Small workshops that run desktop and bench CNC routers need an air-cooled square spindle motor: one unit that bolts flat to the machine's vertical carriage, hangs nose down and turns the cutter itself. They cut wood, plastics, circuit boards and light metal, often for hours, in dust and fine metal chips. They have no cooling water and already own the drive, the collets and the cable plug. Cutters are changed by hand with two spanners. Rooms are at 5 to 35 °C.

| Need | Target or limit |
|---|---|
| Volume | 5,000 a year |
| Cost to make | about 110 euros |
| Supply | existing open-loop drive: three phases, 220 V, 7 A, 0 to 400 Hz |
| Shaft power near top speed | at least 1.3 kW |
| Speed at full load | at least 21,000 rpm |
| Cutting force, at the collet's mouth | 150 N across; 100 N along the tool, either way |
| Tool holding | ISO 15488 ER11 collets and M14 x 0.75 nut, shanks 1 to 7 mm |
| Run-out at the tool shank | at most 0.02 mm |
| Bearing life at full load | 3,000 hours |
| Mounting | flat plate, two rows of four M6 threads, rows 89.5 mm apart, pitch 34 mm |
| Plug | rectangular industrial size 3A, three poles and earth, locked by a lever |
| Length | at most 255 mm |
| Width | at most 115 mm |
| Height above the plate, also while the plug is unlocked | at most 140 mm |
| Mass | at most 4.5 kg |
| Openings through which a finger could reach moving parts behind the nose | at most 6 mm wide |

**Design reasoning**

**What the cut and the drive ask for**

1. **Load cases.** I size for 1.5 kW, to have a margin over 1.3 kW. At 24,000 rpm that is 1,500 / 2,513 rad/s = 0.6 N m. The torque is small; speed, heat and side force shape the design. The bearing groups have their middles 147.5 mm apart, and the collet's mouth is 43.7 mm ahead of the front one. A 150 N side force therefore puts 150 x (147.5 + 43.7) / 147.5 = 194 N on the front group and 44 N on the rear.

2. **A two-pole induction motor.** Two poles at 400 Hz give 24,000 rpm; four would give 12,000. A permanent-magnet rotor would run cooler, but an open-loop drive cannot follow its angle and may lose it under a sudden load. I estimate 3% slip, so about 23,300 rpm at full load.

3. **Iron and copper.** The core has a 31 mm bore, is 80 mm long and has 12 slots with 24 turns in each, so 48 in series per phase. In star, the flux per pole is 127 / (4.44 x 400 x 48 x 0.966) = 1.54 mWb. Half of it passes the 6.1 mm of iron behind the slots, at about 1.6 T. About 1 mm² of copper per turn carries 7 A.

**Getting heat out without letting chips in**

4. **Air goes round the motor, not through it.** Blowing through the windings cools best but carries metal chips onto them. Outside fins would need a shroud and would clog. I put six closed ducts in the body wall, four in the corners and two at the sides, about 850 mm² together. Air leaves beside the nose and never meets the coils.

5. **The bolt rows set the body's width.** M6 heads are 10 mm across, so rows 89.5 mm apart leave 79.5 mm. The body is 76 mm wide and 71 mm high, on a 100.75 mm foot.

6. **An extruded aluminium body.** Ducts, foot and walls are one constant section, so 6063-T6 is extruded and sawn to 145 mm. Milling them from a block would cost far more. The section is about 1,970 mm², so the body weighs about 0.8 kg. In steel it would add 1.5 kg and break the mass limit.

7. **The core is shrunk in.** Its seat is 60.1 mm in a 60 mm bore, at least 0.068 mm tight after tolerances. Aluminium outgrows steel by about 0.0007 mm per kelvin here, so the fit lasts to about 118 °C. I estimate the body at 75 °C in a 25 °C room, so about 85 °C in a room at 35 °C.

8. **The fan sits on the shaft.** A separate electric fan would cool at any speed, but it needs its own supply and costs more. The 52 mm shaft fan draws through a grille with about 830 mm² open, close to the ducts' area. The price is weak cooling at low speed.

**Holding the cutter still at 24,000 rpm**

9. **Two tandem pairs of 15 x 32 x 9 mm angular contact bearings.** A pair rates 2^0.7 = 1.62 times one bearing, so it lasts 4.3 times as long. The front pair is clamped and locates the shaft at the nose. Upward thrust goes into a solid shoulder.

10. **A spring preloads the rear pair.** A shaft that warms by 50 K while the body is still cool grows 12e-6 x 130 x 50 = 0.08 mm, which a rigid clamp would force into the balls. A wave spring gives 245 N, at least 220 N after tolerance, and changes by only 14 N over that growth. With a 100 N pull and the 8 N rotor hanging, the weakest spring leaves 220 - 100 - 8 = 112 N on the front pair cold and 98 N warm. A full side cut at the same time needs an estimated 65 to 80 N there, which a 180 N spring would miss with 63 N warm. A stop collar on the washer limits forward travel under a harder pull to 0.2 mm cold and 0.28 mm warm.

11. **No rubbing seal at the nose.** The 20 mm sleeve runs at 25 m/s, too fast for a plain rubber lip in dust. The locknut forms a slinger that runs 0.2 mm inside the front cap.

12. **A stiff rotor.** The core sits on an 18 mm shaft. On rigid supports its bending stiffness is 48 x 206,000 x 5,153 / 147.5³ = 15,900 N/mm; with about 0.35 kg of effective mass it resonates near 1,000 Hz, against 400 Hz running. Real bearings lower this; by how much, with the overhung nose and fan, has to be worked out before release. The air gap is 0.3 mm.

13. **A brazed copper cage.** Sixteen straight 2.5 mm bars join two end rings. At 3% slip the cage loses about 46 W. Aluminium bars of the same size would lose about 1.6 times that, in the part that is hardest to cool. A cast, skewed aluminium cage would be cheaper to make and quieter; I accept that for the cooler rotor.

14. **The plug leaves rearward.** An angled connector sends the cable back along the motor. An upright one would put the hood and the cable's bend in the space above the body.

**How each family is made at 5,000 a year**

- Body: extruded and sawn; all bores cut in one set-up, so the bearing seats line up.
- Shaft, 42CrMo4: turned, hardened and tempered, then journals and collet taper ground in one holding.
- Front housing, front cap, rear seat and shaft nuts, steel C45: turned. Steel keeps the bearing fits when warm.
- Stator and rotor cores, M270-35A: stamped and stacked.
- End rings: parted off copper tube and drilled. Rotor bars: copper wire, straightened and cut to length.
- Balance rings, 42CrMo4, and thrust washer, C45: turned and ground.
- Fan, A380: die-cast, then its bore and labyrinth turned.
- Cowl and rear cap, PA6-GF30: moulded; the cowl has draft and cored bosses.
- Slot liners, wedges and phase papers, aramid: die-cut and formed.

**Bought**

Bearings, ER11 collet and nut, wave spring, connector with latch and gaskets, grommet, leads, screws, lock washers, hot-surface sign.

**Order of assembly**

1. Line and wind the core, press and tape the coil heads, and varnish.
2. Heat the body to 150 °C. Its bore grows 0.18 mm and drops over the core, which stops on the step to the 58 mm front bore. Lead the three wires out through the grommet in the top.
3. Braze the cage, grind its bore, and shrink it and two balance rings on the shaft. Grind the rotor from the journals and balance it to 0.35 g mm at each ring.
4. Fit the front pair in its housing, screw on the cap, press the unit on the shaft and tighten the locknut.
5. Slide this unit in from the front; four M4 screws hold it.
6. From the rear, fit seat, spring, washer, bearings, rear cap, fan, left-hand nut and cowl.
7. Connect the earth, fit the connector, wire the insert outside its mouth and screw it in. Stick the hot-surface sign on the body.
8. Run in, test the insulation and fit the collet.

**Check against the brief**

| Target | Verdict |
|---|---|
| 5,000 a year | not shown; the processes are chosen for it, but the hours for winding and brazing have to be worked out |
| Cost | not costed; served by the extruded body, shaft fan and catalogue connector; parts and labour must be summed against 110 euros before release |
| Supply, 1.3 kW | wound for 220 V and 7 A, sized for 1.5 kW; to be tested |
| 21,000 rpm | about 23,300 estimated; to be tested |
| Cutting forces | each alone and both at once keep the front pair seated, by estimate: a full side cut needs an estimated 65 to 80 N on the front pair, and under a full pull the weakest spring leaves 220 - 100 - 8 - 14 = 98 N when warm; so strong a spring adds bearing heat and wear; to be tested |
| ER11, 1 to 7 mm | met, standard socket and nose thread; the nut's 17 mm hexagon and the shaft's 13 mm flats take the two spanners |
| Run-out 0.02 mm | to be tested; the collet is bought to 0.008 mm |
| 3,000 hours | not shown; the rating life under spring and cut together, and the grease's life at the bearings' temperature, need working out; then to be tested |
| Mounting | met, eight 7 mm holes on the given pattern |
| Plug | met, size 3A insert and lever |
| Length 255 mm | met, 228.6 mm; about 231 mm with the empty lever pushed down |
| Width 115 mm | met, 100.75 mm |
| Height 140 mm | met, 109.6 mm closed and about 124 mm as the lever swings |
| Mass 4.5 kg | specified at 3.83 kg, the sum of the pieces; to be weighed |
| Openings 6 mm | met, grille slots 3.5 mm; the duct outlets are wider, but the fan is over 145 mm behind them |
| Hours of cutting in dust, rooms to 35 °C | not met below about 6,000 rpm, where long cuts are likely to overheat the motor; open above that: the winding's heat at full load against class F's 155 °C, and dust passing the slinger's 0.2 mm gap, are to be tested |

The weak spots come from my own choices and stay open. Long cuts below about 6,000 rpm are likely to overheat the motor, and the manual rules them out; the buyer has yet to say whether that limit will do, and if not, the motor needs a separately driven fan. Protection for when someone makes them all the same is missed. The plug has no pole to spare for a sensor, so one-shot thermal fuses in two of the three phases, at the star point, must cut the current before the insulation burns, which ends the motor's life. Still to be worked out are their trip temperature, from the winding's heat measured at full load with 7 A through the fuse, their place against the coil heads, and how they escape the baking of the varnish; then they have to be tested on the drive. The body gets too hot to hold, and hands come near it at every cutter change. It carries a hot-surface sign near the nose, on the face away from the carriage, and the manual says to switch the drive off and let the body cool, or wear heat-proof gloves, before changing cutters. Whether that is enough, or a guard must cover the body near the nose, is also a question to the buyer. A pull above the preload lets the shaft move 0.2 to 0.3 mm. Straight rotor bars may hum, and brazing them takes labour.

To the buyer: the model that follows does not have the thermal fuses. I will not release the motor for production until they are in, and spring and fuses are tested.

design.py (build123d, millimetres) builds the pieces and their assembly, and ends with product, the parts list, where each made piece names the folder of its shop programs. Its other words: bodies: what moves as one, the first standing still; joins: how the copies of a body hold; joints: a tree, each at 0 in the pose drawn; after: joints that move first; holds_by: the pair that keeps a setting, or hand, or load; flexible: thin and springy; stops: copies that meet at the end of a range; order: each copy with the way it comes from, and how far; show: about six seconds of the product at work; stands: false if it is held, hung or bolted down; mounted: what a wall, door or bench holds; comes_out: pulls right out; along: threaded on before the wire is fixed; part_of: the larger machine; in_place: wound, tied or threaded where it sits; carries: the load of its use; yearly: how many are made in a year; spec: the ratings, loads, sizes and flows of such a product; harnesses: wires and cables with their ends, holds and runs, cut to length; tolerances: datums, sizes and fits that matter, by piece. Part 1 of 2:

FILE: design.py
"""Air-cooled square CNC spindle motor: 1.5 kW, 220 V, 400 Hz, 24,000 rpm, ER11. The shaft lies along X, nose toward -X."""
from math import cos, radians, sin, tan

from build123d import *

LENGTH, FOOT_W, HEIGHT = 228.6, 100.75, 109.6

# Outlines of round pieces are lists of (x, diameter).
# Housing; x = 0 is its front face
BODY_L, BODY_W, BODY_H, BODY_EDGE, FOOT_H = 145, 76, 71, 2, 10.5
AXIS_Z = BODY_H / 2
STATOR_D, FRONT_BORE, REAR_BORE, SPIGOT_L, SPIGOT_PLAY = 60, 58, 60.4, 3, 0.01  # the stator passes the rear bore freely
DUCT_R, DUCT_FROM, DUCT_Y, DUCT_Z, SIDE_DUCT_H = 32.3, 19.3, 35.7, 32.5, 14
BOLT_D, BOLTS = 7, [(29.5 + 34 * i, y) for y in (-44.75, 44.75) for i in range(4)]  # for M6
RIVET_D, RIVETS = 1.5, [(x, y) for x in (24.5, 57.5) for y in (-32.5, 32.5)]  # for a rating plate
SIGN_X, SIGN_W, SIGN_T = 2, 20, 0.25  # hot-surface sign, between the nose and the rating plate
LEAD_HOLE_D, LEAD_HOLE, EARTH, TAIL_L = 7, (122, 0), (107.5, 6.5), 55
M3_CLEAR, M4_CLEAR, M3_CORE, M4_CORE, TAP_ROOM = 3.4, 4.5, 2.5, 3.3, 1.5
EARTH_WASHER_T, EARTH_LUG_T = 0.4, 0.8
FRONT_TAP, REAR_TAP, TOP_TAP = 9.5, 8, 5.5  # thread depths


def four(y, z):
    return [(y, z), (-y, z), (-y, -z), (y, -z)]


LUG_Z = 13.3
FRONT_SCREWS = four(32, LUG_Z)
SEAT_SCREWS, COWL_SCREWS = four(15.3, 29.8), four(31.2, 14)

# Bearings: ISO 15 size 7002, two tandem pairs with the thick faces of their outer rings toward the rotor
BRG_BORE, BRG_D, BRG_W = 15, 32, 9
FRONT_BRG_X, REAR_BRG_X, RING_LAND, SLEEVE_D = -2 * BRG_W, 129.5, 28, 20
LABYRINTH, RELIEF, BREAK = 0.2, 1.5, 0.5

# Motor: two poles, 12 slots, class F insulation
CORE_X, CORE_L, STATOR_BORE, AIR_GAP, STATOR_SHRINK = 23, 80, 31, 0.3, 0.1
STATOR_OUT = [(0, STATOR_D - 0.5), (1, STATOR_D + STATOR_SHRINK), (CORE_L, STATOR_D + STATOR_SHRINK)]
SLOTS, TOOTH, SLOT_IN, SLOT_OUT, SLOT_MOUTH, SLOT_R = 12, 3, 16.2, 23.7, 2, 1
PAPER_T, CUFF, WEDGE_LAP, WEDGE_R = 0.25, 2, 3, 0.5
HEAD_L, HEAD_BORE, HEAD_D, HEAD_R, TAPE_T = 16, 33, 55, 3, 0.3
PHASE_PAPERS, PHASE_PAPER_L, HEAD_END = (40.5, 48), 14, CORE_X + CORE_L + CUFF + HEAD_L
ROTOR_D, ROTOR_BORE = STATOR_BORE - 2 * AIR_GAP, 18
BARS, BAR_D, BAR_HOLE, BAR_R = 16, 2.5, 2.55, 13.4
END_RING_D, END_RING_BORE, END_RING_L, BALANCE_D, BALANCE_L = 30.3, 20, 4, 28, 6
BALANCE_X = (CORE_X - END_RING_L - BALANCE_L, CORE_X + CORE_L + END_RING_L)
BALANCE_OUT = [(0, BALANCE_D - 1), (BREAK, BALANCE_D), (BALANCE_L, BALANCE_D)]
BALANCE_IN = [(0, ROTOR_BORE + 0.6), (BREAK, ROTOR_BORE), (BALANCE_L, ROTOR_BORE)]

# Collet and nut: ISO 15488 ER11, for a 1/8 inch shank; x = 0 is their front face
TIP_X, ER, ER_GAUGE, ER_HEAD, ER_THREAD, FINE = -59, 11, 6.3, 11.5, 14, 0.75
TAPER, NOSE_CONE = 2 * tan(radians(8)), 2 * tan(radians(30))
COLLET_L, SHANK_D, CONE_L, GROOVE_END, GROOVE_D = 18, 3.175, 2.5, 4.5, 9.5
SLIT_W, SLIT_L = 0.4, 14.5
COLLET_OUT = [(0, ER_HEAD - CONE_L * NOSE_CONE), (CONE_L, ER_HEAD), (CONE_L, GROOVE_D), (GROOVE_END, GROOVE_D),
              *[(x, ER - (x - ER_GAUGE) * TAPER) for x in (GROOVE_END, COLLET_L)]]
NUT_D, NUT_L, NUT_AF, HEX_L, SPOT_X, SPOT_D, SPOT_L = 19, 11.3, 17, 5.7, 8.5, 3, 0.5
LIP_X, LIP_END, LIP_PILOT, LIP_BORE, LIP_OFFSET = 2.9, 3.8, 10, 11.4, 0.55  # the collet's head springs through the lip
NUT_OUT = [(0, 14.5), (1.3, NUT_D), (NUT_L - BREAK, NUT_D), (NUT_L, NUT_D - 1)]
NUT_IN = [COLLET_OUT[0], (LIP_X, ER_HEAD + (LIP_X - CONE_L) * NOSE_CONE), (LIP_X, LIP_PILOT), (LIP_END, LIP_PILOT), (LIP_END, ER_THREAD + 0.2),
          (LIP_END + RELIEF, ER_THREAD + 0.2), (LIP_END + RELIEF, ER_THREAD), (NUT_L, ER_THREAD)]

# Shaft with an ISO 15488 ER11 socket and M14 x 0.75 nose; x = 0 is the shoulder behind the front bearings
MOUTH_X, NOSE_THREAD_L, SOCKET_D, SOCKET_L = TIP_X + ER_GAUGE, 10, 7.2, 24
FLATS_AF, FLATS_X, FLATS_L = 13, -36.6, 8
LOCK_X, LOCK_THREAD, REAR_THREAD, SHAFT_END = -29.5, 15, 12, 164  # M15 x 0.75 and M12 x 1 left
LOCK_CREST = 14.95  # ground within class 6g, so that the bearings pass over the thread
FAN_BORE, FAN_SEAT_END = 14, 154.5
JOURNAL_D, ROTOR_SEAT_D, COLLAR_D, WAIST_D = BRG_BORE + 0.005, ROTOR_BORE + 0.03, 20, 17.5  # journals k5
FAN_X, FAN_SEAT_D = REAR_BRG_X + 2 * BRG_W, FAN_BORE - 0.005
SEAT_END, JOURNAL_END = BALANCE_X[1] + BALANCE_L + BREAK, FAN_X - BREAK
SHAFT_NOSE = [(MOUTH_X, ER_THREAD - 1), (MOUTH_X + BREAK, ER_THREAD), (LOCK_X - BREAK, ER_THREAD), (LOCK_X, LOCK_THREAD),
              (FRONT_BRG_X - BREAK, LOCK_THREAD), (FRONT_BRG_X, JOURNAL_D), (0, JOURNAL_D), (0, COLLAR_D)]
SHAFT_TAIL = [(BALANCE_X[0], COLLAR_D), (BALANCE_X[0], ROTOR_SEAT_D), (SEAT_END, ROTOR_SEAT_D), (SEAT_END + 1, WAIST_D),
              (REAR_BRG_X, WAIST_D), (REAR_BRG_X, JOURNAL_D), (JOURNAL_END - BREAK, JOURNAL_D), (JOURNAL_END, FAN_SEAT_D),
              (FAN_SEAT_END - BREAK, FAN_SEAT_D), (FAN_SEAT_END, FAN_BORE - BREAK),
              (FAN_SEAT_END, REAR_THREAD), (SHAFT_END - 0.7, REAR_THREAD), (SHAFT_END, REAR_THREAD - 1.4)]
SHAFT_RELIEFS = [(MOUTH_X + NOSE_THREAD_L, 12.9), (FRONT_BRG_X - 1, 13.9), (-RELIEF, 14.6), (BALANCE_X[0], 17.6), (REAR_BRG_X, 14.6), (FAN_SEAT_END, 10.6)]
SOCKET = [(MOUTH_X, ER), (MOUTH_X + (ER - SOCKET_D) / TAPER, SOCKET_D)]

# Front bearing housing; x = 0 lies on the housing
FRONT_D, NOSE_D, NOSE_L, LUG_L, LUG_W, LUG_Y, LUG_ROOT_R, POCKET_D, POCKET_L = 63, 60, 10, 9, 10, 37, 3.2, 7.5, 5
CAP_THREAD, CAP_GAP = 42, 0.6  # M42 x 1; the gap lets the cap clamp the narrowest bearing pair
BOSS_X = FRONT_BRG_X + CAP_GAP
FRONT_BOSS = [(BOSS_X, CAP_THREAD - 1.4), (BOSS_X + 0.7, CAP_THREAD), (-NOSE_L, CAP_THREAD), (-NOSE_L, NOSE_D), (-LUG_L, NOSE_D + 1.5)]
FRONT_SPIGOT = [(0, FRONT_BORE - SPIGOT_PLAY), (SPIGOT_L - BREAK, FRONT_BORE - SPIGOT_PLAY), (SPIGOT_L, FRONT_BORE - 1)]
FRONT_IN = [(BOSS_X, BRG_D + 0.6), (BOSS_X + BREAK, BRG_D), (0, BRG_D), (0, RING_LAND), (SPIGOT_L, RING_LAND)]
BOSS_RELIEF, SEAT_RELIEF = (-NOSE_L - RELIEF, CAP_THREAD - 1.4), (-RELIEF, BRG_D + 0.3)

# Front cap and locknut; x = 0 lies on the first bearing
CAP_FACE, CAP_END, CAP_MOUTH, CAP_WEB = -6, -NOSE_L - CAP_GAP - FRONT_BRG_X, 38.5, -2.5
HOOK_X, HOOK_D, HOOK_L = 1, 5, 4  # a hole in its underside takes a pin spanner
CAP_OUT = [(CAP_FACE, NOSE_D - 3), (CAP_FACE + 1, NOSE_D), (CAP_END - 0.3, NOSE_D), (CAP_END, NOSE_D - 0.6)]
CAP_RECESS = [(CAP_FACE, CAP_MOUTH + 1), (CAP_FACE + BREAK, CAP_MOUTH), (CAP_WEB, CAP_MOUTH), (CAP_WEB, SLEEVE_D + 2 * LABYRINTH)]
CAP_IN = [CAP_RECESS[-1], (-BREAK, SLEEVE_D + 2 * LABYRINTH), (-BREAK, RING_LAND), (0, RING_LAND),
          (0, CAP_THREAD), (CAP_END, CAP_THREAD)]  # clamps the outer rings
LOCK_FACE, LOCK_D, SLINGER_X, SLINGER_D = LOCK_X - FRONT_BRG_X, 31, CAP_FACE + BREAK, CAP_MOUTH - 2 * LABYRINTH
LOCK_OUT = [(LOCK_FACE, LOCK_D - 4), (LOCK_FACE + 2, LOCK_D), (SLINGER_X, LOCK_D), (SLINGER_X, SLINGER_D),
            (CAP_WEB - BREAK, SLINGER_D), (CAP_WEB - BREAK, SLEEVE_D), (0, SLEEVE_D)]
PIN_R, PIN_D, PIN_L, LOCK_SPOT_X, LOCK_SPOT_D, LOCK_TURN = 10.75, 3, 4, -7.7, 2, 55

# Rear bearing seat and preload; x = 0 lies on the housing
FLANGE_T, FLANGE_D, EAR_W, EAR_H, HUB_D, SLIDE_D, SEAT_BORE = 4, 56, 38, 65.4, 38, BRG_D + 0.006, 19
# The wave spring presses with 245 N; a harder pull on the cutter seats the washer's collar after the spare travel
SPRING_D, SPRING_BORE, SPRING_T, SPRING_L, WAVES = 31.5, 24.5, 1.2, 2.5, 3
WASHER_T, WASHER_BORE, SPARE_TRAVEL = 2, 20, 0.2
WASHER_X, STOP_X = REAR_BRG_X - WASHER_T, SPARE_TRAVEL - SPRING_L
SEAT_FLOOR = WASHER_X - SPRING_L - BODY_L
HUB_X = SEAT_FLOOR - 2
SEAT_OUT = [(HUB_X, HUB_D - 4), (HUB_X + 2, HUB_D), (-SPIGOT_L, HUB_D), (-SPIGOT_L, REAR_BORE - 1),
            (BREAK - SPIGOT_L, REAR_BORE - SPIGOT_PLAY), (0, REAR_BORE - SPIGOT_PLAY)]
SEAT_IN = [(HUB_X, SEAT_BORE), (SEAT_FLOOR, SEAT_BORE), (SEAT_FLOOR, SLIDE_D), (FLANGE_T - BREAK, SLIDE_D), (FLANGE_T, BRG_D + 1)]
WASHER_OUT = [(STOP_X, SPRING_BORE - 0.5), (0, SPRING_BORE - 0.5), (0, BRG_D - 0.2), (WASHER_T, BRG_D - 0.2)]
WASHER_IN = [(STOP_X, WASHER_BORE), (WASHER_T - BREAK, WASHER_BORE), (WASHER_T - BREAK, RING_LAND), (WASHER_T, RING_LAND)]

# Fan, rear cap and nut; the fan's stepped hub and its disc run in the cap as a labyrinth; x = 0 lies on the last bearing
STEP_X, STEP_D, DISC_X, FAN_HUB_L, LID_GAP = 4.5, 24, 6.5, 9, 0.3  # the end gaps take the narrowest bearing pair and the spare travel
FAN_D, FAN_T, FAN_H, FAN_EYE, BLADES, BLADE_T, BLADE_LEAN, FAN_DRAFT = 52, 2, 17.5, 26, 7, 2.2, 15, 2
FAN_HUB = [(0, SLEEVE_D), (STEP_X, SLEEVE_D), (STEP_X, STEP_D), (DISC_X, STEP_D)]
FAN_DISC = [(DISC_X, FAN_D), (DISC_X + FAN_T, FAN_D), (DISC_X + FAN_T, SLEEVE_D + 2), (FAN_HUB_L, SLEEVE_D + 1)]
LID_D, LID_T, LID_SPIGOT, LID_COLLAR_D, LID_SCREWS, LID_SCREW_R = 52, 2, 1, 28, 3, 22
REAR_NUT_L, REAR_NUT_AF, REAR_FLATS_L = 7, 17, 4
REAR_NUT_OUT = [(0, SLEEVE_D - 0.6), (0.3, SLEEVE_D), (REAR_NUT_L, SLEEVE_D)]

# Fan cowl
COWL_L, COWL_WALL, COWL_DRAFT, COWL_R, COWL_CROWN = LENGTH + TIP_X - BODY_L, 2, 3, 4, 600
WELL_W, BOSS_W, WELL_FLOOR, GRILLE, GRILLE_W = 6.2, 9.2, 3, (9, 14.5, 20), 3.5

# Connector: rectangular industrial size 3A, insert 21 x 21, screws 30 apart; x = 0 lies between the screws
BASE_X, BASE_W, BASE_FRONT, BASE_MOUTH, BASE_FLANGE, GASKET_GAP = 115.3, 24, -13.3, 26, 2.5, 1
BASE_SCREWS = [(0, -15), (0, 15)]
BASE_Z, PLUG_H, PIVOT_X, FIX_X = BODY_H + GASKET_GAP, 13.7, 18.7, 14
INSERT_W, INSERT_X, INSERT_END, INSERT_PLAY = 21, 10, 32, 0.2
*POLES, EARTH_POLE = four(-4.5, -4.5)  # 1 = U, 2 = V, 3 = W, and PE
BOND_L, BOND_T, BOND_TOP = 5, 2.5, (INSERT_W + INSERT_PLAY) / 2
LATCH_W, LATCH_T, PIVOT_D, LATCH_SWING = 28, 1, 4, [-31.5, 93.5]
BRIDGE_X, BRIDGE_END, BRIDGE_H, TAB_W, TAB_RISE = 13, 21.5, 15.7, 14, 52
PLUG_Z = BASE_Z + PLUG_H


def section(outside, inside):
    """Half section of a turned piece."""
    return Face(Wire.make_polygon([(x, d / 2) for x, d in dict.fromkeys([*outside, *inside[::-1]])]))


def plain(d, start, end):
    return [(start, d), (end, d)]


def ring(d, bore, start, end):
    return section(plain(d, start, end), plain(bore, start, end))


def across(x):
    return Plane.YZ.offset(x)


def housing_profile(bore, sole=0):
    with BuildSketch() as ducts:
        Rectangle(2 * DUCT_Y, 2 * DUCT_Z)
        Rectangle(BODY_W, 2 * DUCT_FROM, mode=Mode.SUBTRACT)
        Rectangle(2 * DUCT_Y, SIDE_DUCT_H)
        Rectangle(2 * DUCT_FROM, BODY_H, mode=Mode.SUBTRACT)
        Circle(DUCT_R, mode=Mode.SUBTRACT)
        fillet(ducts.vertices(), 1.5)
    with BuildSketch() as profile:
        Rectangle(BODY_W, BODY_H)
        chamfer(profile.vertices().group_by(Axis.Y)[-1], BODY_EDGE)
        with Locations((0, (FOOT_H - sole) / 2 - AXIS_Z)):
            Rectangle(FOOT_W, FOOT_H + sole)
        fillet(profile.vertices(), 1)
        add(ducts.sketch, mode=Mode.SUBTRACT)
        Circle(bore / 2, mode=Mode.SUBTRACT)
    return profile.sketch


def tapped(d, core, depth):
    Hole(d / 2, depth)
    Hole(core / 2, depth + TAP_ROOM)


def make_housing():
    with BuildPart() as housing:
        extrude(Plane.YZ * housing_profile(FRONT_BORE), BODY_L)
        revolve(ring(STATOR_D, 0, CORE_X, BODY_L), Axis.X, mode=Mode.SUBTRACT)
        revolve(ring(REAR_BORE, 0, CORE_X + CORE_L, BODY_L), Axis.X, mode=Mode.SUBTRACT)
        mouths = housing.edges().filter_by(GeomType.CIRCLE).filter_by(lambda e: e.is_closed).group_by(Axis.X)
        chamfer(mouths[0] + mouths[-1], BREAK)
        with Locations(across(0)), Locations(*FRONT_SCREWS):
            tapped(4, M4_CORE, FRONT_TAP)
        with Locations(across(BODY_L)), Locations(*SEAT_SCREWS, *COWL_SCREWS):
            tapped(3, M3_CORE, REAR_TAP)
        with Locations((0, 0, FOOT_H - AXIS_Z)), Locations(*BOLTS):
            Hole(BOLT_D / 2, FOOT_H)
        with Locations((BASE_X, 0, AXIS_Z)), Locations(*BASE_SCREWS):
            tapped(3, M3_CORE, TOP_TAP)
        for d, places in (RIVET_D, RIVETS), (LEAD_HOLE_D, [LEAD_HOLE]), (3, [EARTH]):
            with Locations((0, 0, AXIS_Z)), Locations(*places):
                Hole(d / 2, 8)
    return housing.part


def corners_on(sketch, d):
    """Where lugs meet the circle of diameter d."""
    return sketch.vertices().filter_by(lambda v: abs(Vector(v).length - d / 2) < 0.01 and abs(v.Y) > 1)


def front_outline(root_r=LUG_ROOT_R):
    with BuildSketch() as outline:
        with Locations((0, LUG_Z), (0, -LUG_Z)):
            RectangleRounded(2 * LUG_Y, LUG_W, 2)
        Circle(FRONT_D / 2)
        if root_r:
            fillet(corners_on(outline, FRONT_D), root_r)
    return outline.sketch


def make_front_housing():
    with BuildPart() as front:
        extrude(Plane.YZ * front_outline(), -LUG_L)
        revolve(section(FRONT_BOSS + FRONT_SPIGOT, plain(0, BOSS_X, SPIGOT_L)), Axis.X)
        revolve(section(FRONT_IN, plain(0, BOSS_X, SPIGOT_L)), Axis.X, mode=Mode.SUBTRACT)
        revolve(ring(CAP_THREAD, BOSS_RELIEF[1], BOSS_RELIEF[0], -NOSE_L), Axis.X, mode=Mode.SUBTRACT)
        revolve(ring(SEAT_RELIEF[1], 0, SEAT_RELIEF[0], 0), Axis.X, mode=Mode.SUBTRACT)
        with Locations(-across(-LUG_L)), Locations(*FRONT_SCREWS):
            CounterBoreHole(M4_CLEAR / 2, POCKET_D / 2, POCKET_L)
    return front.part


def make_front_cap():
    with BuildPart() as cap:
        revolve(section(CAP_OUT, CAP_RECESS + CAP_IN), Axis.X)
        revolve(ring(CAP_THREAD + 0.2, 0, 0, RELIEF), Axis.X, mode=Mode.SUBTRACT)
        with Locations(Pos(HOOK_X, 0, -NOSE_D / 2) * Rot(X=180)):
            Hole(HOOK_D / 2, HOOK_L)
    return cap.part


def make_locknut():
    with BuildPart() as nut:
        revolve(section(LOCK_OUT, plain(LOCK_THREAD, LOCK_FACE, 0)), Axis.X)
        with Locations(across(LOCK_FACE)), PolarLocations(PIN_R, 4, 45):
            Hole(PIN_D / 2, PIN_L)
        with Locations((LOCK_SPOT_X, 0, LOCK_D / 2)):  # balancing spot
            Hole(LOCK_SPOT_D / 2, SPOT_L)
    return nut.part


def make_shaft():
    with BuildPart() as shaft:
        socket_end = MOUTH_X + SOCKET_L
        revolve(section(SHAFT_NOSE + SHAFT_TAIL, [*SOCKET, (socket_end, SOCKET_D), *plain(0, socket_end, SHAFT_END)]), Axis.X)
        for x, d in SHAFT_RELIEFS:
            revolve(ring(COLLAR_D, d, x, x + RELIEF), Axis.X, mode=Mode.SUBTRACT)
        with Locations((FLATS_X, 0, 0)), GridLocations(0, FLATS_AF + 2, 1, 2):
            Box(FLATS_L, 2, ER_THREAD, mode=Mode.SUBTRACT)
    return shaft.part


def make_collet():
    with BuildPart() as collet:
        revolve(section(COLLET_OUT, plain(SHANK_D, 0, COLLET_L)), Axis.X)
        for start, angle in (0, 0), (COLLET_L - SLIT_L, 45):
            with BuildSketch(across(start)):
                Rectangle(NUT_D, SLIT_W, rotation=angle)
                Rectangle(SLIT_W, NUT_D, rotation=angle)
            extrude(amount=SLIT_L, mode=Mode.SUBTRACT)
    return collet.part


def make_collet_nut():
    with BuildPart() as nut:
        revolve(section(NUT_OUT, NUT_IN), Axis.X)
        with BuildSketch(Plane.YZ):
            Circle(NUT_D)
            RegularPolygon(NUT_AF / 2, 6, major_radius=False, mode=Mode.SUBTRACT)
        extrude(amount=HEX_L, mode=Mode.SUBTRACT)
        with BuildSketch(across(LIP_X)), Locations((LIP_OFFSET, 0)):  # the off-centre lip pulls the collet out
            Circle(LIP_BORE / 2)
        extrude(amount=LIP_END - LIP_X, mode=Mode.SUBTRACT)
        with Locations(Plane.XZ.offset(NUT_D / 2)), Locations((SPOT_X, 0)):  # balances the lip
            Hole(SPOT_D / 2, SPOT_L)
            with Locations((0, 0, -SPOT_L - 0.15 * SPOT_D)):
                Cone(0, SPOT_D / 2, 0.3 * SPOT_D, mode=Mode.SUBTRACT)
    return nut.part


def slot_half(r):
    """Half the width of a stator slot between parallel-sided teeth."""
    half = radians(180 / SLOTS)
    return r * tan(half) - TOOTH / 2 / cos(half)


def between_teeth(start, end, inset):
    corners = [(r, slot_half(r) - inset / cos(radians(180 / SLOTS))) for r in (end, start)]
    return [*corners, *[(r, -w) for r, w in corners[::-1]]]


def slot_shape(start, inset=0):
    with BuildSketch() as slot:
        Polygon(*between_teeth(start, SLOT_OUT - inset, inset), align=None)
        fillet(slot.vertices().group_by(Axis.X)[-1], SLOT_R - inset)
    return slot.sketch


def wedge_shape(inset=0):
    with BuildSketch() as wedge:
        Polygon(*between_teeth(SLOT_IN + inset, SLOT_IN + WEDGE_LAP, PAPER_T + inset), align=None)
        fillet(wedge.vertices().group_by(Axis.X)[0], WEDGE_R - inset)
    return wedge.sketch


def make_stator_core(outside=STATOR_OUT, bore=STATOR_BORE):
    slot = slot_shape(SLOT_IN)
    with BuildPart() as core:
        revolve(section(outside, plain(bore, 0, CORE_L)), Axis.X)
        with BuildSketch(Plane.YZ):
            with PolarLocations(0, SLOTS):
                add(slot)
            with PolarLocations(STATOR_BORE / 2, SLOTS):
                Rectangle(3, SLOT_MOUTH)
        extrude(amount=CORE_L, mode=Mode.SUBTRACT)
    return core.part


def make_slot_liner():
    with BuildPart() as liner:
        extrude(Plane.YZ * (slot_shape(SLOT_IN) - slot_shape(SLOT_IN, PAPER_T)), CORE_L + 2 * CUFF)
    return liner.part


def make_slot_wedge():
    with BuildPart() as wedge:  # a U that shuts the slot and laps inside the liner
        extrude(Plane.YZ * (wedge_shape() - wedge_shape(PAPER_T)), CORE_L + 2 * CUFF)
    return wedge.part


def coil_head(grow=0):
    """The coil ends as pressed to size; x = 0 lies at the liners' cuffs."""
    with BuildPart() as head:
        revolve(ring(HEAD_D + 2 * grow, HEAD_BORE - 2 * grow, 0, HEAD_L + grow), Axis.X)
        fillet(head.edges().group_by(Axis.X)[-1], HEAD_R + grow)
    return head.part


def head_places():
    return Pos(-CUFF) * Rot(Z=180), Pos(CORE_L + CUFF)


def make_phase_paper(d):
    with BuildPart() as paper:
        revolve(ring(d, d - 2 * PAPER_T, HEAD_L - PHASE_PAPER_L, HEAD_L), Axis.X)
    return paper.part


def make_head_tape():
    with BuildPart() as tape:
        add(coil_head(TAPE_T))
        add(coil_head(), mode=Mode.SUBTRACT)
    return tape.part


def make_winding():
    coil_side = slot_shape(SLOT_IN + WEDGE_LAP, PAPER_T) + wedge_shape(PAPER_T)
    head = coil_head() - [make_phase_paper(d) for d in PHASE_PAPERS]  # one tier a phase
    with BuildPart() as winding:
        with BuildSketch(across(-CUFF)), PolarLocations(0, SLOTS):
            add(coil_side)
        extrude(amount=CORE_L + 2 * CUFF)
        with Locations(*head_places()):
            add(head)
    return winding.part


def make_rotor_core(stock=0):
    with BuildPart() as core:
        revolve(ring(ROTOR_D + 2 * stock, ROTOR_BORE - 2 * stock, 0, CORE_L), Axis.X)
        with Locations(across(CORE_L)), PolarLocations(BAR_R, BARS):
            Hole(BAR_HOLE / 2)
    return core.part


def make_rotor_bar():
    with BuildPart() as bar:
        revolve(ring(BAR_D, 0, -END_RING_L, CORE_L + END_RING_L), Axis.X)
    return bar.part


def make_end_ring():
    with BuildPart() as end:
        revolve(ring(END_RING_D, END_RING_BORE, 0, END_RING_L), Axis.X)
        with Locations(across(END_RING_L)), PolarLocations(BAR_R, BARS):
            Hole(BAR_HOLE / 2)
    return end.part


def make_balance_ring():
    with BuildPart() as balance:
        revolve(section(BALANCE_OUT, BALANCE_IN), Axis.X)
    return balance.part


def seat_outline():
    with BuildSketch() as outline:
        Circle(FLANGE_D / 2)
        RectangleRounded(EAR_W, EAR_H, 3)
        fillet(corners_on(outline, FLANGE_D), 8)
    return outline.sketch


def make_rear_seat():
    with BuildPart() as seat:
        extrude(Plane.YZ * seat_outline(), FLANGE_T)
        revolve(section(SEAT_OUT, plain(0, HUB_X, 0)), Axis.X)
        revolve(section(SEAT_IN, plain(0, HUB_X, FLANGE_T)), Axis.X, mode=Mode.SUBTRACT)
        with Locations(across(FLANGE_T)):
            with Locations(*SEAT_SCREWS):
                Hole(M3_CLEAR / 2)
            with PolarLocations(LID_SCREW_R, LID_SCREWS):
                Hole(3 / 2)
    return seat.part


def make_preload_spring():
    rise = SPRING_L + 0.2 - SPRING_T  # its crests are drawn 0.2 into the washer that they press
    rims = [Edge.make_spline([(rise * sin(radians(WAVES * a / 2)) ** 2, d / 2 * cos(radians(a)), d / 2 * sin(radians(a)))
                              for a in range(0, 360, 15)], periodic=True) for d in (SPRING_D, SPRING_BORE)]
    with BuildPart() as spring:
        add(Solid.extrude(Face.make_surface_from_curves(*rims), (SPRING_T, 0, 0)))
    return spring.part


def make_thrust_washer():
    with BuildPart() as washer:
        revolve(section(WASHER_OUT, WASHER_IN), Axis.X)
    return washer.part


def make_rear_cap():
    with BuildPart() as cap:
        revolve(ring(LID_D, SLEEVE_D + 2 * LID_GAP, 0, LID_T), Axis.X)
        revolve(ring(BRG_D - 0.1, RING_LAND, -LID_SPIGOT, 0), Axis.X)
        fillet(cap.edges().filter_by(GeomType.CIRCLE).group_by(Axis.X)[1].sort_by(SortBy.RADIUS)[1:3], BREAK)
        revolve(ring(LID_COLLAR_D, STEP_D + 2 * LID_GAP, LID_T, LID_T + DISC_X - STEP_X), Axis.X)
        fillet(cap.edges(Select.LAST).group_by(Axis.X)[0], BREAK)
        with Locations(across(LID_T)), PolarLocations(LID_SCREW_R, LID_SCREWS):
            Hole(M3_CLEAR / 2)
    return cap.part


def make_rear_nut():
    with BuildPart() as nut:
        revolve(section(REAR_NUT_OUT, plain(REAR_THREAD, 0, REAR_NUT_L)), Axis.X)
        with BuildSketch(across(REAR_NUT_L)):
            Circle(SLEEVE_D)
            RegularPolygon(REAR_NUT_AF / 2, 6, major_radius=False, mode=Mode.SUBTRACT)
        extrude(amount=-REAR_FLATS_L, mode=Mode.SUBTRACT)
    return nut.part


def make_fan():
    with BuildPart() as fan:
        revolve(section(FAN_HUB + FAN_DISC, plain(FAN_BORE, 0, FAN_HUB_L)), Axis.X)
        with BuildSketch(across(DISC_X + FAN_T)), PolarLocations((FAN_D + FAN_EYE) / 4 - 0.5, BLADES):
            SlotOverall((FAN_D - FAN_EYE) / 2 - 1, BLADE_T, rotation=BLADE_LEAN)
        extrude(amount=FAN_H - DISC_X - FAN_T, taper=FAN_DRAFT)
        fillet(fan.edges(Select.LAST).group_by(Axis.X)[0], 0.6)
    return fan.part


def cowl_form(inset):
    with BuildPart() as form:
        with BuildSketch(Plane.YZ):
            RectangleRounded(BODY_W - 2 * inset, BODY_H - 2 * inset, COWL_R - inset / 2)
        extrude(amount=COWL_L + 1, taper=COWL_DRAFT)
        with Locations((COWL_L - COWL_CROWN, 0, 0)):
            Sphere(COWL_CROWN - inset, rotation=(0, 0, 180), mode=Mode.INTERSECT)
        fillet(form.faces().filter_by(GeomType.SPHERE).edges(), 2 - inset / 2)
    return form.part


def cowl_wells():
    with BuildPart() as wells:
        with BuildSketch(across(WELL_FLOOR)), Locations(*COWL_SCREWS):
            RectangleRounded(WELL_W, WELL_W, 1.2)
        extrude(amount=COWL_L, taper=-1)
    return wells.part


def make_cowl():
    with BuildPart() as cowl:
        add(cowl_form(0))
        add(cowl_form(COWL_WALL), mode=Mode.SUBTRACT)
        y, z = COWL_SCREWS[0]
        with BuildSketch(Plane.YZ), Locations(*four(y + 4, z)):  # screw bosses, joined to the side walls
            RectangleRounded(BOSS_W + 8, BOSS_W, 2.7)
        extrude(amount=COWL_L, taper=-1)
        add(cowl_form(0), mode=Mode.INTERSECT)
        add(cowl_wells(), mode=Mode.SUBTRACT)
        with BuildSketch(Plane.YZ):
            for r in GRILLE[::-1]:
                Circle(r + GRILLE_W / 2)
                Circle(r - GRILLE_W / 2, mode=Mode.SUBTRACT)
            for angle in 30, 90, 150:
                Rectangle(FAN_D, COWL_WALL, rotation=angle, mode=Mode.SUBTRACT)
            with Locations(*COWL_SCREWS):
                Circle(M3_CLEAR / 2)
        extrude(amount=COWL_L, mode=Mode.SUBTRACT)
    return cowl.part


def make_bearing_ring(d, bore):
    with BuildPart() as race:
        revolve(ring(d, bore, 0, BRG_W), Axis.X)
        chamfer(race.edges().filter_by(GeomType.CIRCLE), 0.3)
    return race.part


def make_screw(d, length, head_d, head_h, key, crown):
    with BuildPart() as screw:
        Cylinder(head_d / 2, head_h, align=(Align.CENTER, Align.CENTER, Align.MIN))
        fillet(screw.edges().sort_by(Axis.Z)[-1], crown)
        Cylinder(d / 2, length, align=(Align.CENTER, Align.CENTER, Align.MAX))
        with BuildSketch(Plane.XY.offset(head_h)):
            RegularPolygon(key / 2, 6, major_radius=False)
        extrude(amount=-0.55 * head_h, mode=Mode.SUBTRACT)
    return screw.part


def base_outline():
    with BuildSketch() as outline:
        Polygon((14.5, -12.7), (14.5, 12.7), (0, 20.5), (-14.5, 12.7), (-14.5, -12.7), (0, -20.5), align=None)
        fillet(outline.vertices().filter_by(lambda v: abs(v.X) < 1), 6)
        fillet(outline.vertices().filter_by(lambda v: abs(v.X) > 14), 1.5)
        RectangleRounded(INSERT_W + 1, INSERT_W, 1, mode=Mode.SUBTRACT)
        with Locations(*BASE_SCREWS):
            Circle(M3_CLEAR / 2, mode=Mode.SUBTRACT)
    return outline.sketch


def make_base_gasket():
    with BuildPart() as gasket:
        extrude(base_outline(), GASKET_GAP + 0.2)  # squeezed by 0.2
    return gasket.part


def make_connector_base():
    with BuildPart() as base:
        with BuildSketch(Plane.XZ):
            top, under = PLUG_H + BASE_W / 2, PLUG_H - BASE_W / 2
            Polygon((BASE_FRONT, 0), (-BASE_FRONT, 0), (-BASE_FRONT, under), (BASE_MOUTH, under), (BASE_MOUTH, top), (BASE_FRONT, top), align=None)
        extrude(amount=BASE_W / 2, both=True)
        fillet(base.edges().filter_by(lambda e: e.center().Z > 1 and e.center().X < BASE_MOUTH - 1 and abs(e.center().X + BASE_FRONT) > 1), 2.5)
        extrude(base_outline(), BASE_FLANGE)
        with BuildSketch():
            RectangleRounded(INSERT_W + 1, INSERT_W, 1)
        extrude(amount=PLUG_H + INSERT_W / 2 - 0.5, mode=Mode.SUBTRACT)
        with BuildSketch(Plane.YZ), Locations((0, PLUG_H)):
            RectangleRounded(INSERT_W + INSERT_PLAY, INSERT_W + INSERT_PLAY, 1.5)
        extrude(amount=BASE_MOUTH, mode=Mode.SUBTRACT)
        with Locations((FIX_X, 0, top)):
            Hole(M3_CLEAR / 2, 2)
        for side in Plane.XZ, -Plane.XZ:  # the latch is riveted on two pivots
            with Locations((PIVOT_X, 0, PLUG_H)), Locations(side):
                for d, y in (7, BASE_W / 2), (PIVOT_D + 0.02, LATCH_W / 2 - LATCH_T), (PIVOT_D + 1, LATCH_W / 2):
                    with Locations((0, 0, y + LATCH_T / 2)):
                        Cylinder(d / 2, LATCH_T)
    return base.part


def make_latch():
    rise = radians(TAB_RISE)
    tab_l = (HEIGHT - PLUG_Z - BRIDGE_H) / sin(rise)
    with BuildPart() as latch:
        with BuildSketch(Plane.XZ):
            with BuildLine():
                ThreePointArc((-3.5, 3.8), (-4, -3.7), (3.5, -4.5))
                Polyline((3.5, -4.5), (8, 0.8), (10.5, 2.5))
                ThreePointArc((10.5, 2.5), (14, 2.8), (15.7, 0))  # the hook takes the plug's peg
                Polyline((15.7, 0), (15.4, -3), (16, -6), (17.5, -6.5), (22, -1.5),
                         (BRIDGE_END, BRIDGE_H), (BRIDGE_X, BRIDGE_H), (BRIDGE_X, 11.5), (9, 11.5))
                ThreePointArc((9, 11.5), (2.5, 8.8), (-3.5, 3.8))
            make_face()
            SlotArc(Edge.make_three_point_arc((5.5, 4), (9, 6.3), (12.5, 7.2)), 1.8, mode=Mode.SUBTRACT)
            Circle(PIVOT_D / 2, mode=Mode.SUBTRACT)
        extrude(amount=LATCH_W / 2, both=True)
        fillet(latch.edges().filter_by(Axis.X).group_by(Axis.Z)[-1], 2 * LATCH_T)
        with BuildSketch(Plane.YZ):
            RectangleRounded(LATCH_W - 2 * LATCH_T, 2 * (BRIDGE_H - LATCH_T), LATCH_T)
        extrude(amount=LATCH_W, both=True, mode=Mode.SUBTRACT)
        with Locations((BRIDGE_END + 0.3, 0, BRIDGE_H - LATCH_T / 2)):  # thumb tab
            Box(3, TAB_W, LATCH_T)
        with BuildSketch(Plane((BRIDGE_END + 1.2, 0, BRIDGE_H), (cos(rise), 0, sin(rise)), (-sin(rise), 0, cos(rise)))) as tab:
            Rectangle(tab_l, TAB_W, align=(Align.MIN, Align.CENTER))
            fillet(tab.vertices().group_by(Axis.X)[-1], 2)
        extrude(amount=-LATCH_T)
    return latch.part


def earth_bond():
    """The earth contact's bracket, which the insert's screw draws against the metal shell."""
    y, z = EARTH_POLE
    with BuildPart() as bond:
        with BuildSketch(across(FIX_X)), Locations((y - BOND_T / 2, BOND_TOP)):
            Rectangle((BOND_L + BOND_T) / 2 - y, BOND_T, align=(Align.MIN, Align.MAX))
            Rectangle(BOND_T, BOND_TOP - z, align=(Align.MIN, Align.MAX))
        extrude(amount=BOND_L / 2, both=True)
    return bond.part


def make_insert():
    with BuildPart() as insert:
        with BuildSketch(across(INSERT_X)):
            RectangleRounded(INSERT_W, INSERT_W, 1.5)
            with Locations(*POLES, EARTH_POLE):
                Circle(2, mode=Mode.SUBTRACT)
        extrude(amount=INSERT_END - INSERT_X)
        with BuildSketch(across(INSERT_END)):  # keyed shroud round the pins
            RectangleRounded(INSERT_W - 3, INSERT_W - 3, 1)
            with Locations((0, -INSERT_W / 2)):
                Rectangle(2, 6, mode=Mode.SUBTRACT)
        extrude(amount=-9, mode=Mode.SUBTRACT)
        add(earth_bond(), mode=Mode.SUBTRACT)
        with Locations((FIX_X, 0, BOND_TOP)):
            Hole(3.2 / 2, BOND_T + 1.2)
    return insert.part


def make_contact():
    with BuildPart() as contact:
        revolve(section([(0, 4), (13, 4), (13, 2.5), (20, 2.5), (21, 1.5)], plain(0, 0, 21)), Axis.X)
    return contact.part


def make_earth_contact():
    with BuildPart() as contact:
        add(Pos(INSERT_X, *EARTH_POLE) * make_contact())
        add(earth_bond())
        with Locations((FIX_X, 0, BOND_TOP)):
            Hole(3 / 2, BOND_T)
    return contact.part


def make_plug_seal():
    with BuildPart() as seal:
        with BuildSketch(Plane.YZ):
            RectangleRounded(BASE_W, BASE_W, 2.5)
            RectangleRounded(INSERT_W, INSERT_W, 1.5, mode=Mode.SUBTRACT)
        extrude(amount=1.5)
    return seal.part


def make_grommet():
    with BuildPart() as grommet:
        revolve(section([*plain(LEAD_HOLE_D + 1.5, -1, 0), *plain(LEAD_HOLE_D + 0.3, 0, 6)], plain(3.2, -1, 6)), Axis.X)  # grips the leads
    return grommet.part


def make_earth_washer():
    with BuildPart() as washer:  # drawn flat, without its teeth
        Cylinder(6 / 2, EARTH_WASHER_T, align=(Align.CENTER, Align.CENTER, Align.MIN))
        Hole(3.2 / 2)
    return washer.part


def make_warning_sign():
    with BuildPart() as sign:  # a triangle that stands upright when the motor hangs nose down
        with BuildSketch() as outline:
            Polygon((0, -SIGN_W / 2), (SIGN_W * sin(radians(60)), 0), (0, SIGN_W / 2), align=None)
            fillet(outline.vertices(), 1.5)
        extrude(amount=SIGN_T)
    return sign.part


def on_axis(x, turn=0):
    return Pos(x, 0, AXIS_Z) * Rot(X=turn)

if __name__ == "__main__":
    inner, outer = make_bearing_ring(20.4, BRG_BORE), make_bearing_ring(BRG_D, 21)
    liner, wedge, balance, contact, serrated = make_slot_liner(), make_slot_wedge(), make_balance_ring(), make_contact(), make_earth_washer()
    bar, end_ring, tape = make_rotor_bar(), make_end_ring(), make_head_tape()
    inner_paper, outer_paper = [make_phase_paper(d) for d in PHASE_PAPERS]
    m4x12, m3x10, m3x8 = make_screw(4, 12, 7, 4, 3, 0.4), make_screw(3, 10, 5.5, 3, 2.5, 0.3), make_screw(3, 8, 5.5, 3, 2.5, 0.3)
    button8, button6, button5 = [make_screw(3, length, 5.7, 1.65, 2, 1.4) for length in (8, 6, 5)]
    bearings = [on_axis(x + i * BRG_W) for x in (FRONT_BRG_X, REAR_BRG_X) for i in (0, 1)]
    slots = [on_axis(CORE_X - CUFF, 360 / SLOTS * i) for i in range(SLOTS)]
    heads = [on_axis(CORE_X) * place for place in head_places()]
    rearward = Rot(Y=90)
    assembly = Compound(children=[
        on_axis(0) * make_housing(),  # Housing-1
        on_axis(0) * make_front_housing(),  # Front housing-1
        on_axis(FRONT_BRG_X) * make_front_cap(),  # Front cap-1
        on_axis(FRONT_BRG_X, LOCK_TURN) * make_locknut(),  # Locknut-1
        on_axis(0) * make_shaft(),  # Shaft-1
        on_axis(TIP_X) * make_collet(),  # Collet-1
        on_axis(TIP_X) * make_collet_nut(),  # Collet nut-1
        *[place * inner for place in bearings],  # Bearing inner ring
        *[place * outer for place in bearings],  # Bearing outer ring
        on_axis(CORE_X) * make_stator_core(),  # Stator core-1
        *[place * liner for place in slots],  # Slot liner
        *[place * wedge for place in slots],  # Slot wedge
        on_axis(CORE_X) * make_winding(),  # Winding-1
        *[place * inner_paper for place in heads],  # Inner phase paper
        *[place * outer_paper for place in heads],  # Outer phase paper
        *[place * tape for place in heads],  # Head tape
        on_axis(CORE_X) * make_rotor_core(),  # Rotor core-1
        *[on_axis(CORE_X, 360 / BARS * i) * Pos(Y=BAR_R) * bar for i in range(BARS)],  # Rotor bar
        *[on_axis(CORE_X + x) * end_ring for x in (-END_RING_L, CORE_L)],  # End ring
        *[on_axis(x) * balance for x in BALANCE_X],  # Balance ring
        on_axis(BODY_L) * make_rear_seat(),  # Rear seat-1
        on_axis(WASHER_X - SPRING_L) * make_preload_spring(),  # Preload spring-1
        on_axis(WASHER_X) * make_thrust_washer(),  # Thrust washer-1
        on_axis(FAN_X + FAN_HUB_L) * make_rear_nut(),  # Rear nut-1
        on_axis(BODY_L + FLANGE_T) * make_rear_cap(),  # Rear cap-1
        on_axis(FAN_X) * make_fan(),  # Fan-1
        on_axis(BODY_L) * make_cowl(),  # Cowl-1
        *[on_axis(POCKET_L - LUG_L) * Pos(0, y, z) * Rot(Y=-90) * m4x12 for y, z in FRONT_SCREWS],  # Front screw
        *[on_axis(BODY_L + FLANGE_T) * Pos(0, y, z) * rearward * m3x10 for y, z in SEAT_SCREWS],  # Seat screw
        *[on_axis(BODY_L + FLANGE_T + LID_T, 360 / LID_SCREWS * i) * Pos(Y=LID_SCREW_R) * rearward * button8 for i in range(LID_SCREWS)],  # Cap screw
        *[on_axis(BODY_L + WELL_FLOOR) * Pos(0, y, z) * rearward * m3x10 for y, z in COWL_SCREWS],  # Cowl screw
        Pos(*LEAD_HOLE, BODY_H) * Rot(Y=90) * make_grommet(),  # Grommet-1
        Pos(*EARTH, BODY_H) * serrated,  # Earth washer-1
        Pos(*EARTH, BODY_H + EARTH_WASHER_T + EARTH_LUG_T) * button6,  # Earth screw-1
        Pos(BASE_X, 0, BODY_H) * make_base_gasket(),  # Base gasket-1
        Pos(BASE_X, 0, BASE_Z) * make_connector_base(),  # Connector base-1
        Pos(BASE_X + PIVOT_X, 0, PLUG_Z) * make_latch(),  # Latch-1
        *[Pos(BASE_X + x, y, BASE_Z + BASE_FLANGE) * m3x8 for x, y in BASE_SCREWS],  # Base screw
        Pos(BASE_X, 0, PLUG_Z) * make_insert(),  # Connector insert-1
        *[Pos(BASE_X + INSERT_X, y, PLUG_Z + z) * contact for y, z in POLES],  # Contact
        Pos(BASE_X, 0, PLUG_Z) * make_earth_contact(),  # Earth contact-1
        Pos(BASE_X + BASE_MOUTH, 0, PLUG_Z) * make_plug_seal(),  # Plug seal-1
        Pos(BASE_X + FIX_X, 0, PLUG_Z + BASE_W / 2) * serrated,  # Earth washer-2
        Pos(BASE_X + FIX_X, 0, PLUG_Z + BASE_W / 2 + EARTH_WASHER_T) * button5,  # Insert screw-1
        Pos(SIGN_X, 0, BODY_H) * make_warning_sign(),  # Warning sign-1
    ])


def copies(name, count):
    return [f"{name}-{i + 1}" for i in range(count)]


def made(name, material, finish, **more):
    return {name: {"folder": name.lower().replace(" ", "_"), "material": material, "finish": finish, **more}}


def thread(male, d, pitch, start, end, **more):
    return {"male": male, "d": d, "pitch": pitch, "from": [start, 0, 0], "to": [end, 0, 0], **more}


def put(names, way, travel):
    return {"put": [names] if isinstance(names, str) else names, "from": way, "travel": travel}


def bearing(n):
    return [f"Bearing inner ring-{n}", f"Bearing outer ring-{n}"]


def terminal(contact, y, z):
    return {"on": contact, "by": "screw", "at": [BASE_X + INSERT_X, y, PLUG_Z + z], "out": FRONT}


FRONT, REAR, ABOVE = [-1, 0, 0], [1, 0, 0], [0, 0, 1]
BEARING = "angular contact ball bearing 7002 C P4 DT, 15 x 32 x 9, greased"
BASE = "angled bulkhead connector housing size 3A with locking lever and seals"
INSERT = "male connector insert size 3A, 3 poles + PE, 10 A 400 V, screw terminals"
product = {
    "name": "Air-cooled square CNC spindle motor, 1.5 kW, ER11",
    "yearly": 5000,
    "pieces": {
        **made("Housing", "aluminium 6063-T6", "aluminium"),
        **made("Front housing", "steel C45", "nickel", threads=[thread(True, CAP_THREAD, 1, BOSS_X, BOSS_RELIEF[0])]),
        **made("Front cap", "steel C45", "nickel", threads=[thread(False, CAP_THREAD, 1, RELIEF, CAP_END)]),
        **made("Locknut", "steel C45", "blackened steel", threads=[thread(False, LOCK_THREAD, FINE, LOCK_FACE, 0)]),
        **made("Shaft", "alloy steel 42CrMo4", "steel", threads=[
            thread(True, ER_THREAD, FINE, MOUTH_X, MOUTH_X + NOSE_THREAD_L), thread(True, LOCK_THREAD, FINE, LOCK_X, FRONT_BRG_X - 1),
            thread(True, REAR_THREAD, 1, FAN_SEAT_END + RELIEF, SHAFT_END, left=True)]),
        **made("Stator core", "electrical steel M270-35A", "steel"),
        **made("Slot liner", "aramid paper", "#eee6cf plastic"),
        **made("Slot wedge", "aramid paper", "#eee6cf plastic"),
        **made("Inner phase paper", "aramid paper", "#eee6cf plastic"),
        **made("Outer phase paper", "aramid paper", "#eee6cf plastic"),
        **made("Head tape", "insulation winding", "#f2efe4 plastic"),  # glass cloth
        **made("Winding", "copper winding", "copper"),
        **made("Rotor core", "electrical steel M270-35A", "steel"),
        **made("Rotor bar", "copper ETP", "copper"),
        **made("End ring", "copper ETP", "copper"),
        **made("Balance ring", "alloy steel 42CrMo4", "steel"),
        **made("Rear seat", "steel C45", "nickel"),
        **made("Thrust washer", "steel C45", "steel"),
        **made("Rear nut", "steel C45", "blackened steel", threads=[thread(False, REAR_THREAD, 1, 0, REAR_NUT_L, left=True)]),
        **made("Rear cap", "PA6-GF30", "black plastic"),
        **made("Fan", "aluminium A380", "aluminium"),
        **made("Cowl", "PA6-GF30", "#3c3c40 plastic"),
        "Collet": {"bought": "spring collet ISO 15488 ER11, 1/8 inch, run-out 0.008", "material": "spring steel", "finish": "steel", "grams": 7},
        "Collet nut": {"bought": "balanced collet nut ISO 15488 ER11 A, M14 x 0.75", "material": "alloy steel 42CrMo4", "finish": "blackened steel",
                       "grams": 11, "threads": [thread(False, ER_THREAD, FINE, LIP_END + RELIEF, NUT_L)]},
        "Preload spring": {"bought": "nested wave spring 31.5 x 24.5, three turns of 0.4, free height 3.95, 245 +/- 25 N at 2.5", "material": "spring steel",
                           "finish": "steel", "grams": 3, "flexible": True},
        "Bearing inner ring": {"bought": BEARING, "material": "bearing steel 100Cr6", "finish": "steel", "grams": 10},
        "Bearing outer ring": {"bought": BEARING, "material": "bearing steel 100Cr6", "finish": "steel", "grams": 20},
        "Warning sign": {"bought": "hot-surface sign ISO 7010 W017, 20 mm, self-adhesive polycarbonate, to 120 °C", "material": "PC V0",
                         "finish": "#f5c400 plastic", "grams": 0.05},
        "Front screw": {"bought": "ISO4762 M4x12"},
        "Seat screw": {"bought": "ISO4762 M3x10"},
        "Cowl screw": {"bought": "ISO4762 M3x10"},
        "Cap screw": {"bought": "ISO7380 M3x8"},
        "Earth washer": {"bought": "serrated lock washer DIN 6798 A 3.2", "material": "spring steel", "finish": "zinc steel"},
        "Earth screw": {"bought": "ISO7380 M3x6", "finish": "zinc steel"},
        "Base screw": {"bought": "ISO4762 M3x8", "finish": "blackened steel"},
        "Insert screw": {"bought": "ISO7380 M3x5", "finish": "zinc steel"},
        "Grommet": {"bought": "push-in sleeve grommet 7 x 3.2 x 6", "material": "rubber NBR", "finish": "black rubber", "grams": 0.2},
        "Connector base": {"bought": BASE, "material": "zinc", "finish": "#bdbdb8 paint", "grams": 45},
        "Latch": {"bought": BASE, "material": "steel DC01", "finish": "zinc steel", "grams": 8},
        "Plug seal": {"bought": BASE, "material": "rubber NBR", "finish": "black rubber", "grams": 0.3},
        "Base gasket": {"bought": "flange gasket for connector housing size 3A", "material": "rubber NBR", "finish": "black rubber", "grams": 0.7},
        "Connector insert": {"bought": INSERT, "material": "PC V0", "finish": "#cfc8a8 plastic", "grams": 8},
        "Earth contact": {"bought": INSERT, "material": "brass C360", "finish": "brass", "grams": 2.5, "threads": [
            {"male": False, "d": 3, "pitch": 0.5, "from": [FIX_X, 0, BOND_TOP], "to": [FIX_X, 0, BOND_TOP - BOND_T]}]},
        "Contact": {"bought": INSERT, "material": "brass C360", "finish": "brass", "grams": 1.7},
    },
    "tolerances": {  # the shrink fits stay tight when hot; the journals come to 15 k5
        "Housing": {"features": [{"at": [CORE_X + CORE_L / 2, 0, STATOR_D / 2], "size": "H6"}]},
        "Stator core": {"features": [{"at": [CORE_L / 2, 0, (STATOR_D + STATOR_SHRINK) / 2], "size": "h5"}]},
        "Shaft": {"features": [{"at": [CORE_X + CORE_L / 2, 0, ROTOR_SEAT_D / 2], "size": "h5"},
                               *[{"at": [x + BRG_W, 0, JOURNAL_D / 2], "size": "js5"} for x in (FRONT_BRG_X, REAR_BRG_X)]]},
    },
    "bodies": {
        "frame": ["Housing-1"],  # the rear outer rings and the thrust washer float on the spring
        "rotor": ["Shaft-1", "Rotor core-1", *copies("Rotor bar", BARS), *copies("End ring", 2), *copies("Balance ring", 2),
                  *copies("Bearing inner ring", 4), "Locknut-1", "Rear nut-1", "Fan-1"],
        "nut": ["Collet nut-1", "Collet-1"],  # the collet travels with its nut but need not turn with it
        "latch": ["Latch-1"],
    },
    "joins": [
        # Stator, rotor and balance rings are shrunk, not pressed cold; cap, shaft nuts and frame screws take threadlocker
        ["Stator core-1", "Housing-1", "press"], ["Rotor core-1", "Shaft-1", "press"],
        *[[name, end, "braze"] for name in copies("Rotor bar", BARS) for end in copies("End ring", 2)],
        *[[name, "Shaft-1", "press"] for name in copies("Balance ring", 2) + copies("Bearing inner ring", 4)],
        *[[name, other, "glue"] for name in copies("Slot liner", SLOTS) + copies("Slot wedge", SLOTS) for other in ("Stator core-1", "Winding-1")],  # varnish
        *[[name, "Winding-1", "glue"] for piece in ("Inner phase paper", "Outer phase paper", "Head tape") for name in copies(piece, 2)],
        ["Collet-1", "Collet nut-1", "snap"],  # tilted to hook behind the lip
        ["Grommet-1", "Housing-1", "press"],
        ["Warning sign-1", "Housing-1", "glue"],
    ],
    "joints": [
        {"name": "spindle", "type": "hinge", "on": "frame", "moves": "rotor", "at": [0, 0, AXIS_Z], "axis": FRONT},
        # At 0 the collet grips a shank of full size; the nut has room for 2.5 mm more, in which the slits close on a smaller one
        {"name": "unclamp", "type": "screw", "on": "rotor", "moves": "nut", "at": [MOUTH_X, 0, AXIS_Z], "axis": FRONT, "pitch": FINE,
         "range": [0, 360 * (NUT_L - ER_GAUGE) / FINE], "comes_out": True},
        # At 0 the hooks lie on a plug's pegs; with no plug the latch can be pushed on down to the cowl
        {"name": "latch", "type": "hinge", "on": "frame", "moves": "latch", "at": [BASE_X + PIVOT_X, 0, PLUG_Z], "axis": [0, -1, 0],
         "range": LATCH_SWING, "holds_by": ["Connector base-1", "Latch-1"]},
    ],
    "stops": [{"joint": "unclamp", "at": 0, "between": ["Collet-1", "Shaft-1"]},
              *[{"joint": "latch", "at": at, "between": ["Latch-1", name]} for at, name in zip(LATCH_SWING, ("Cowl-1", "Connector base-1"))]],
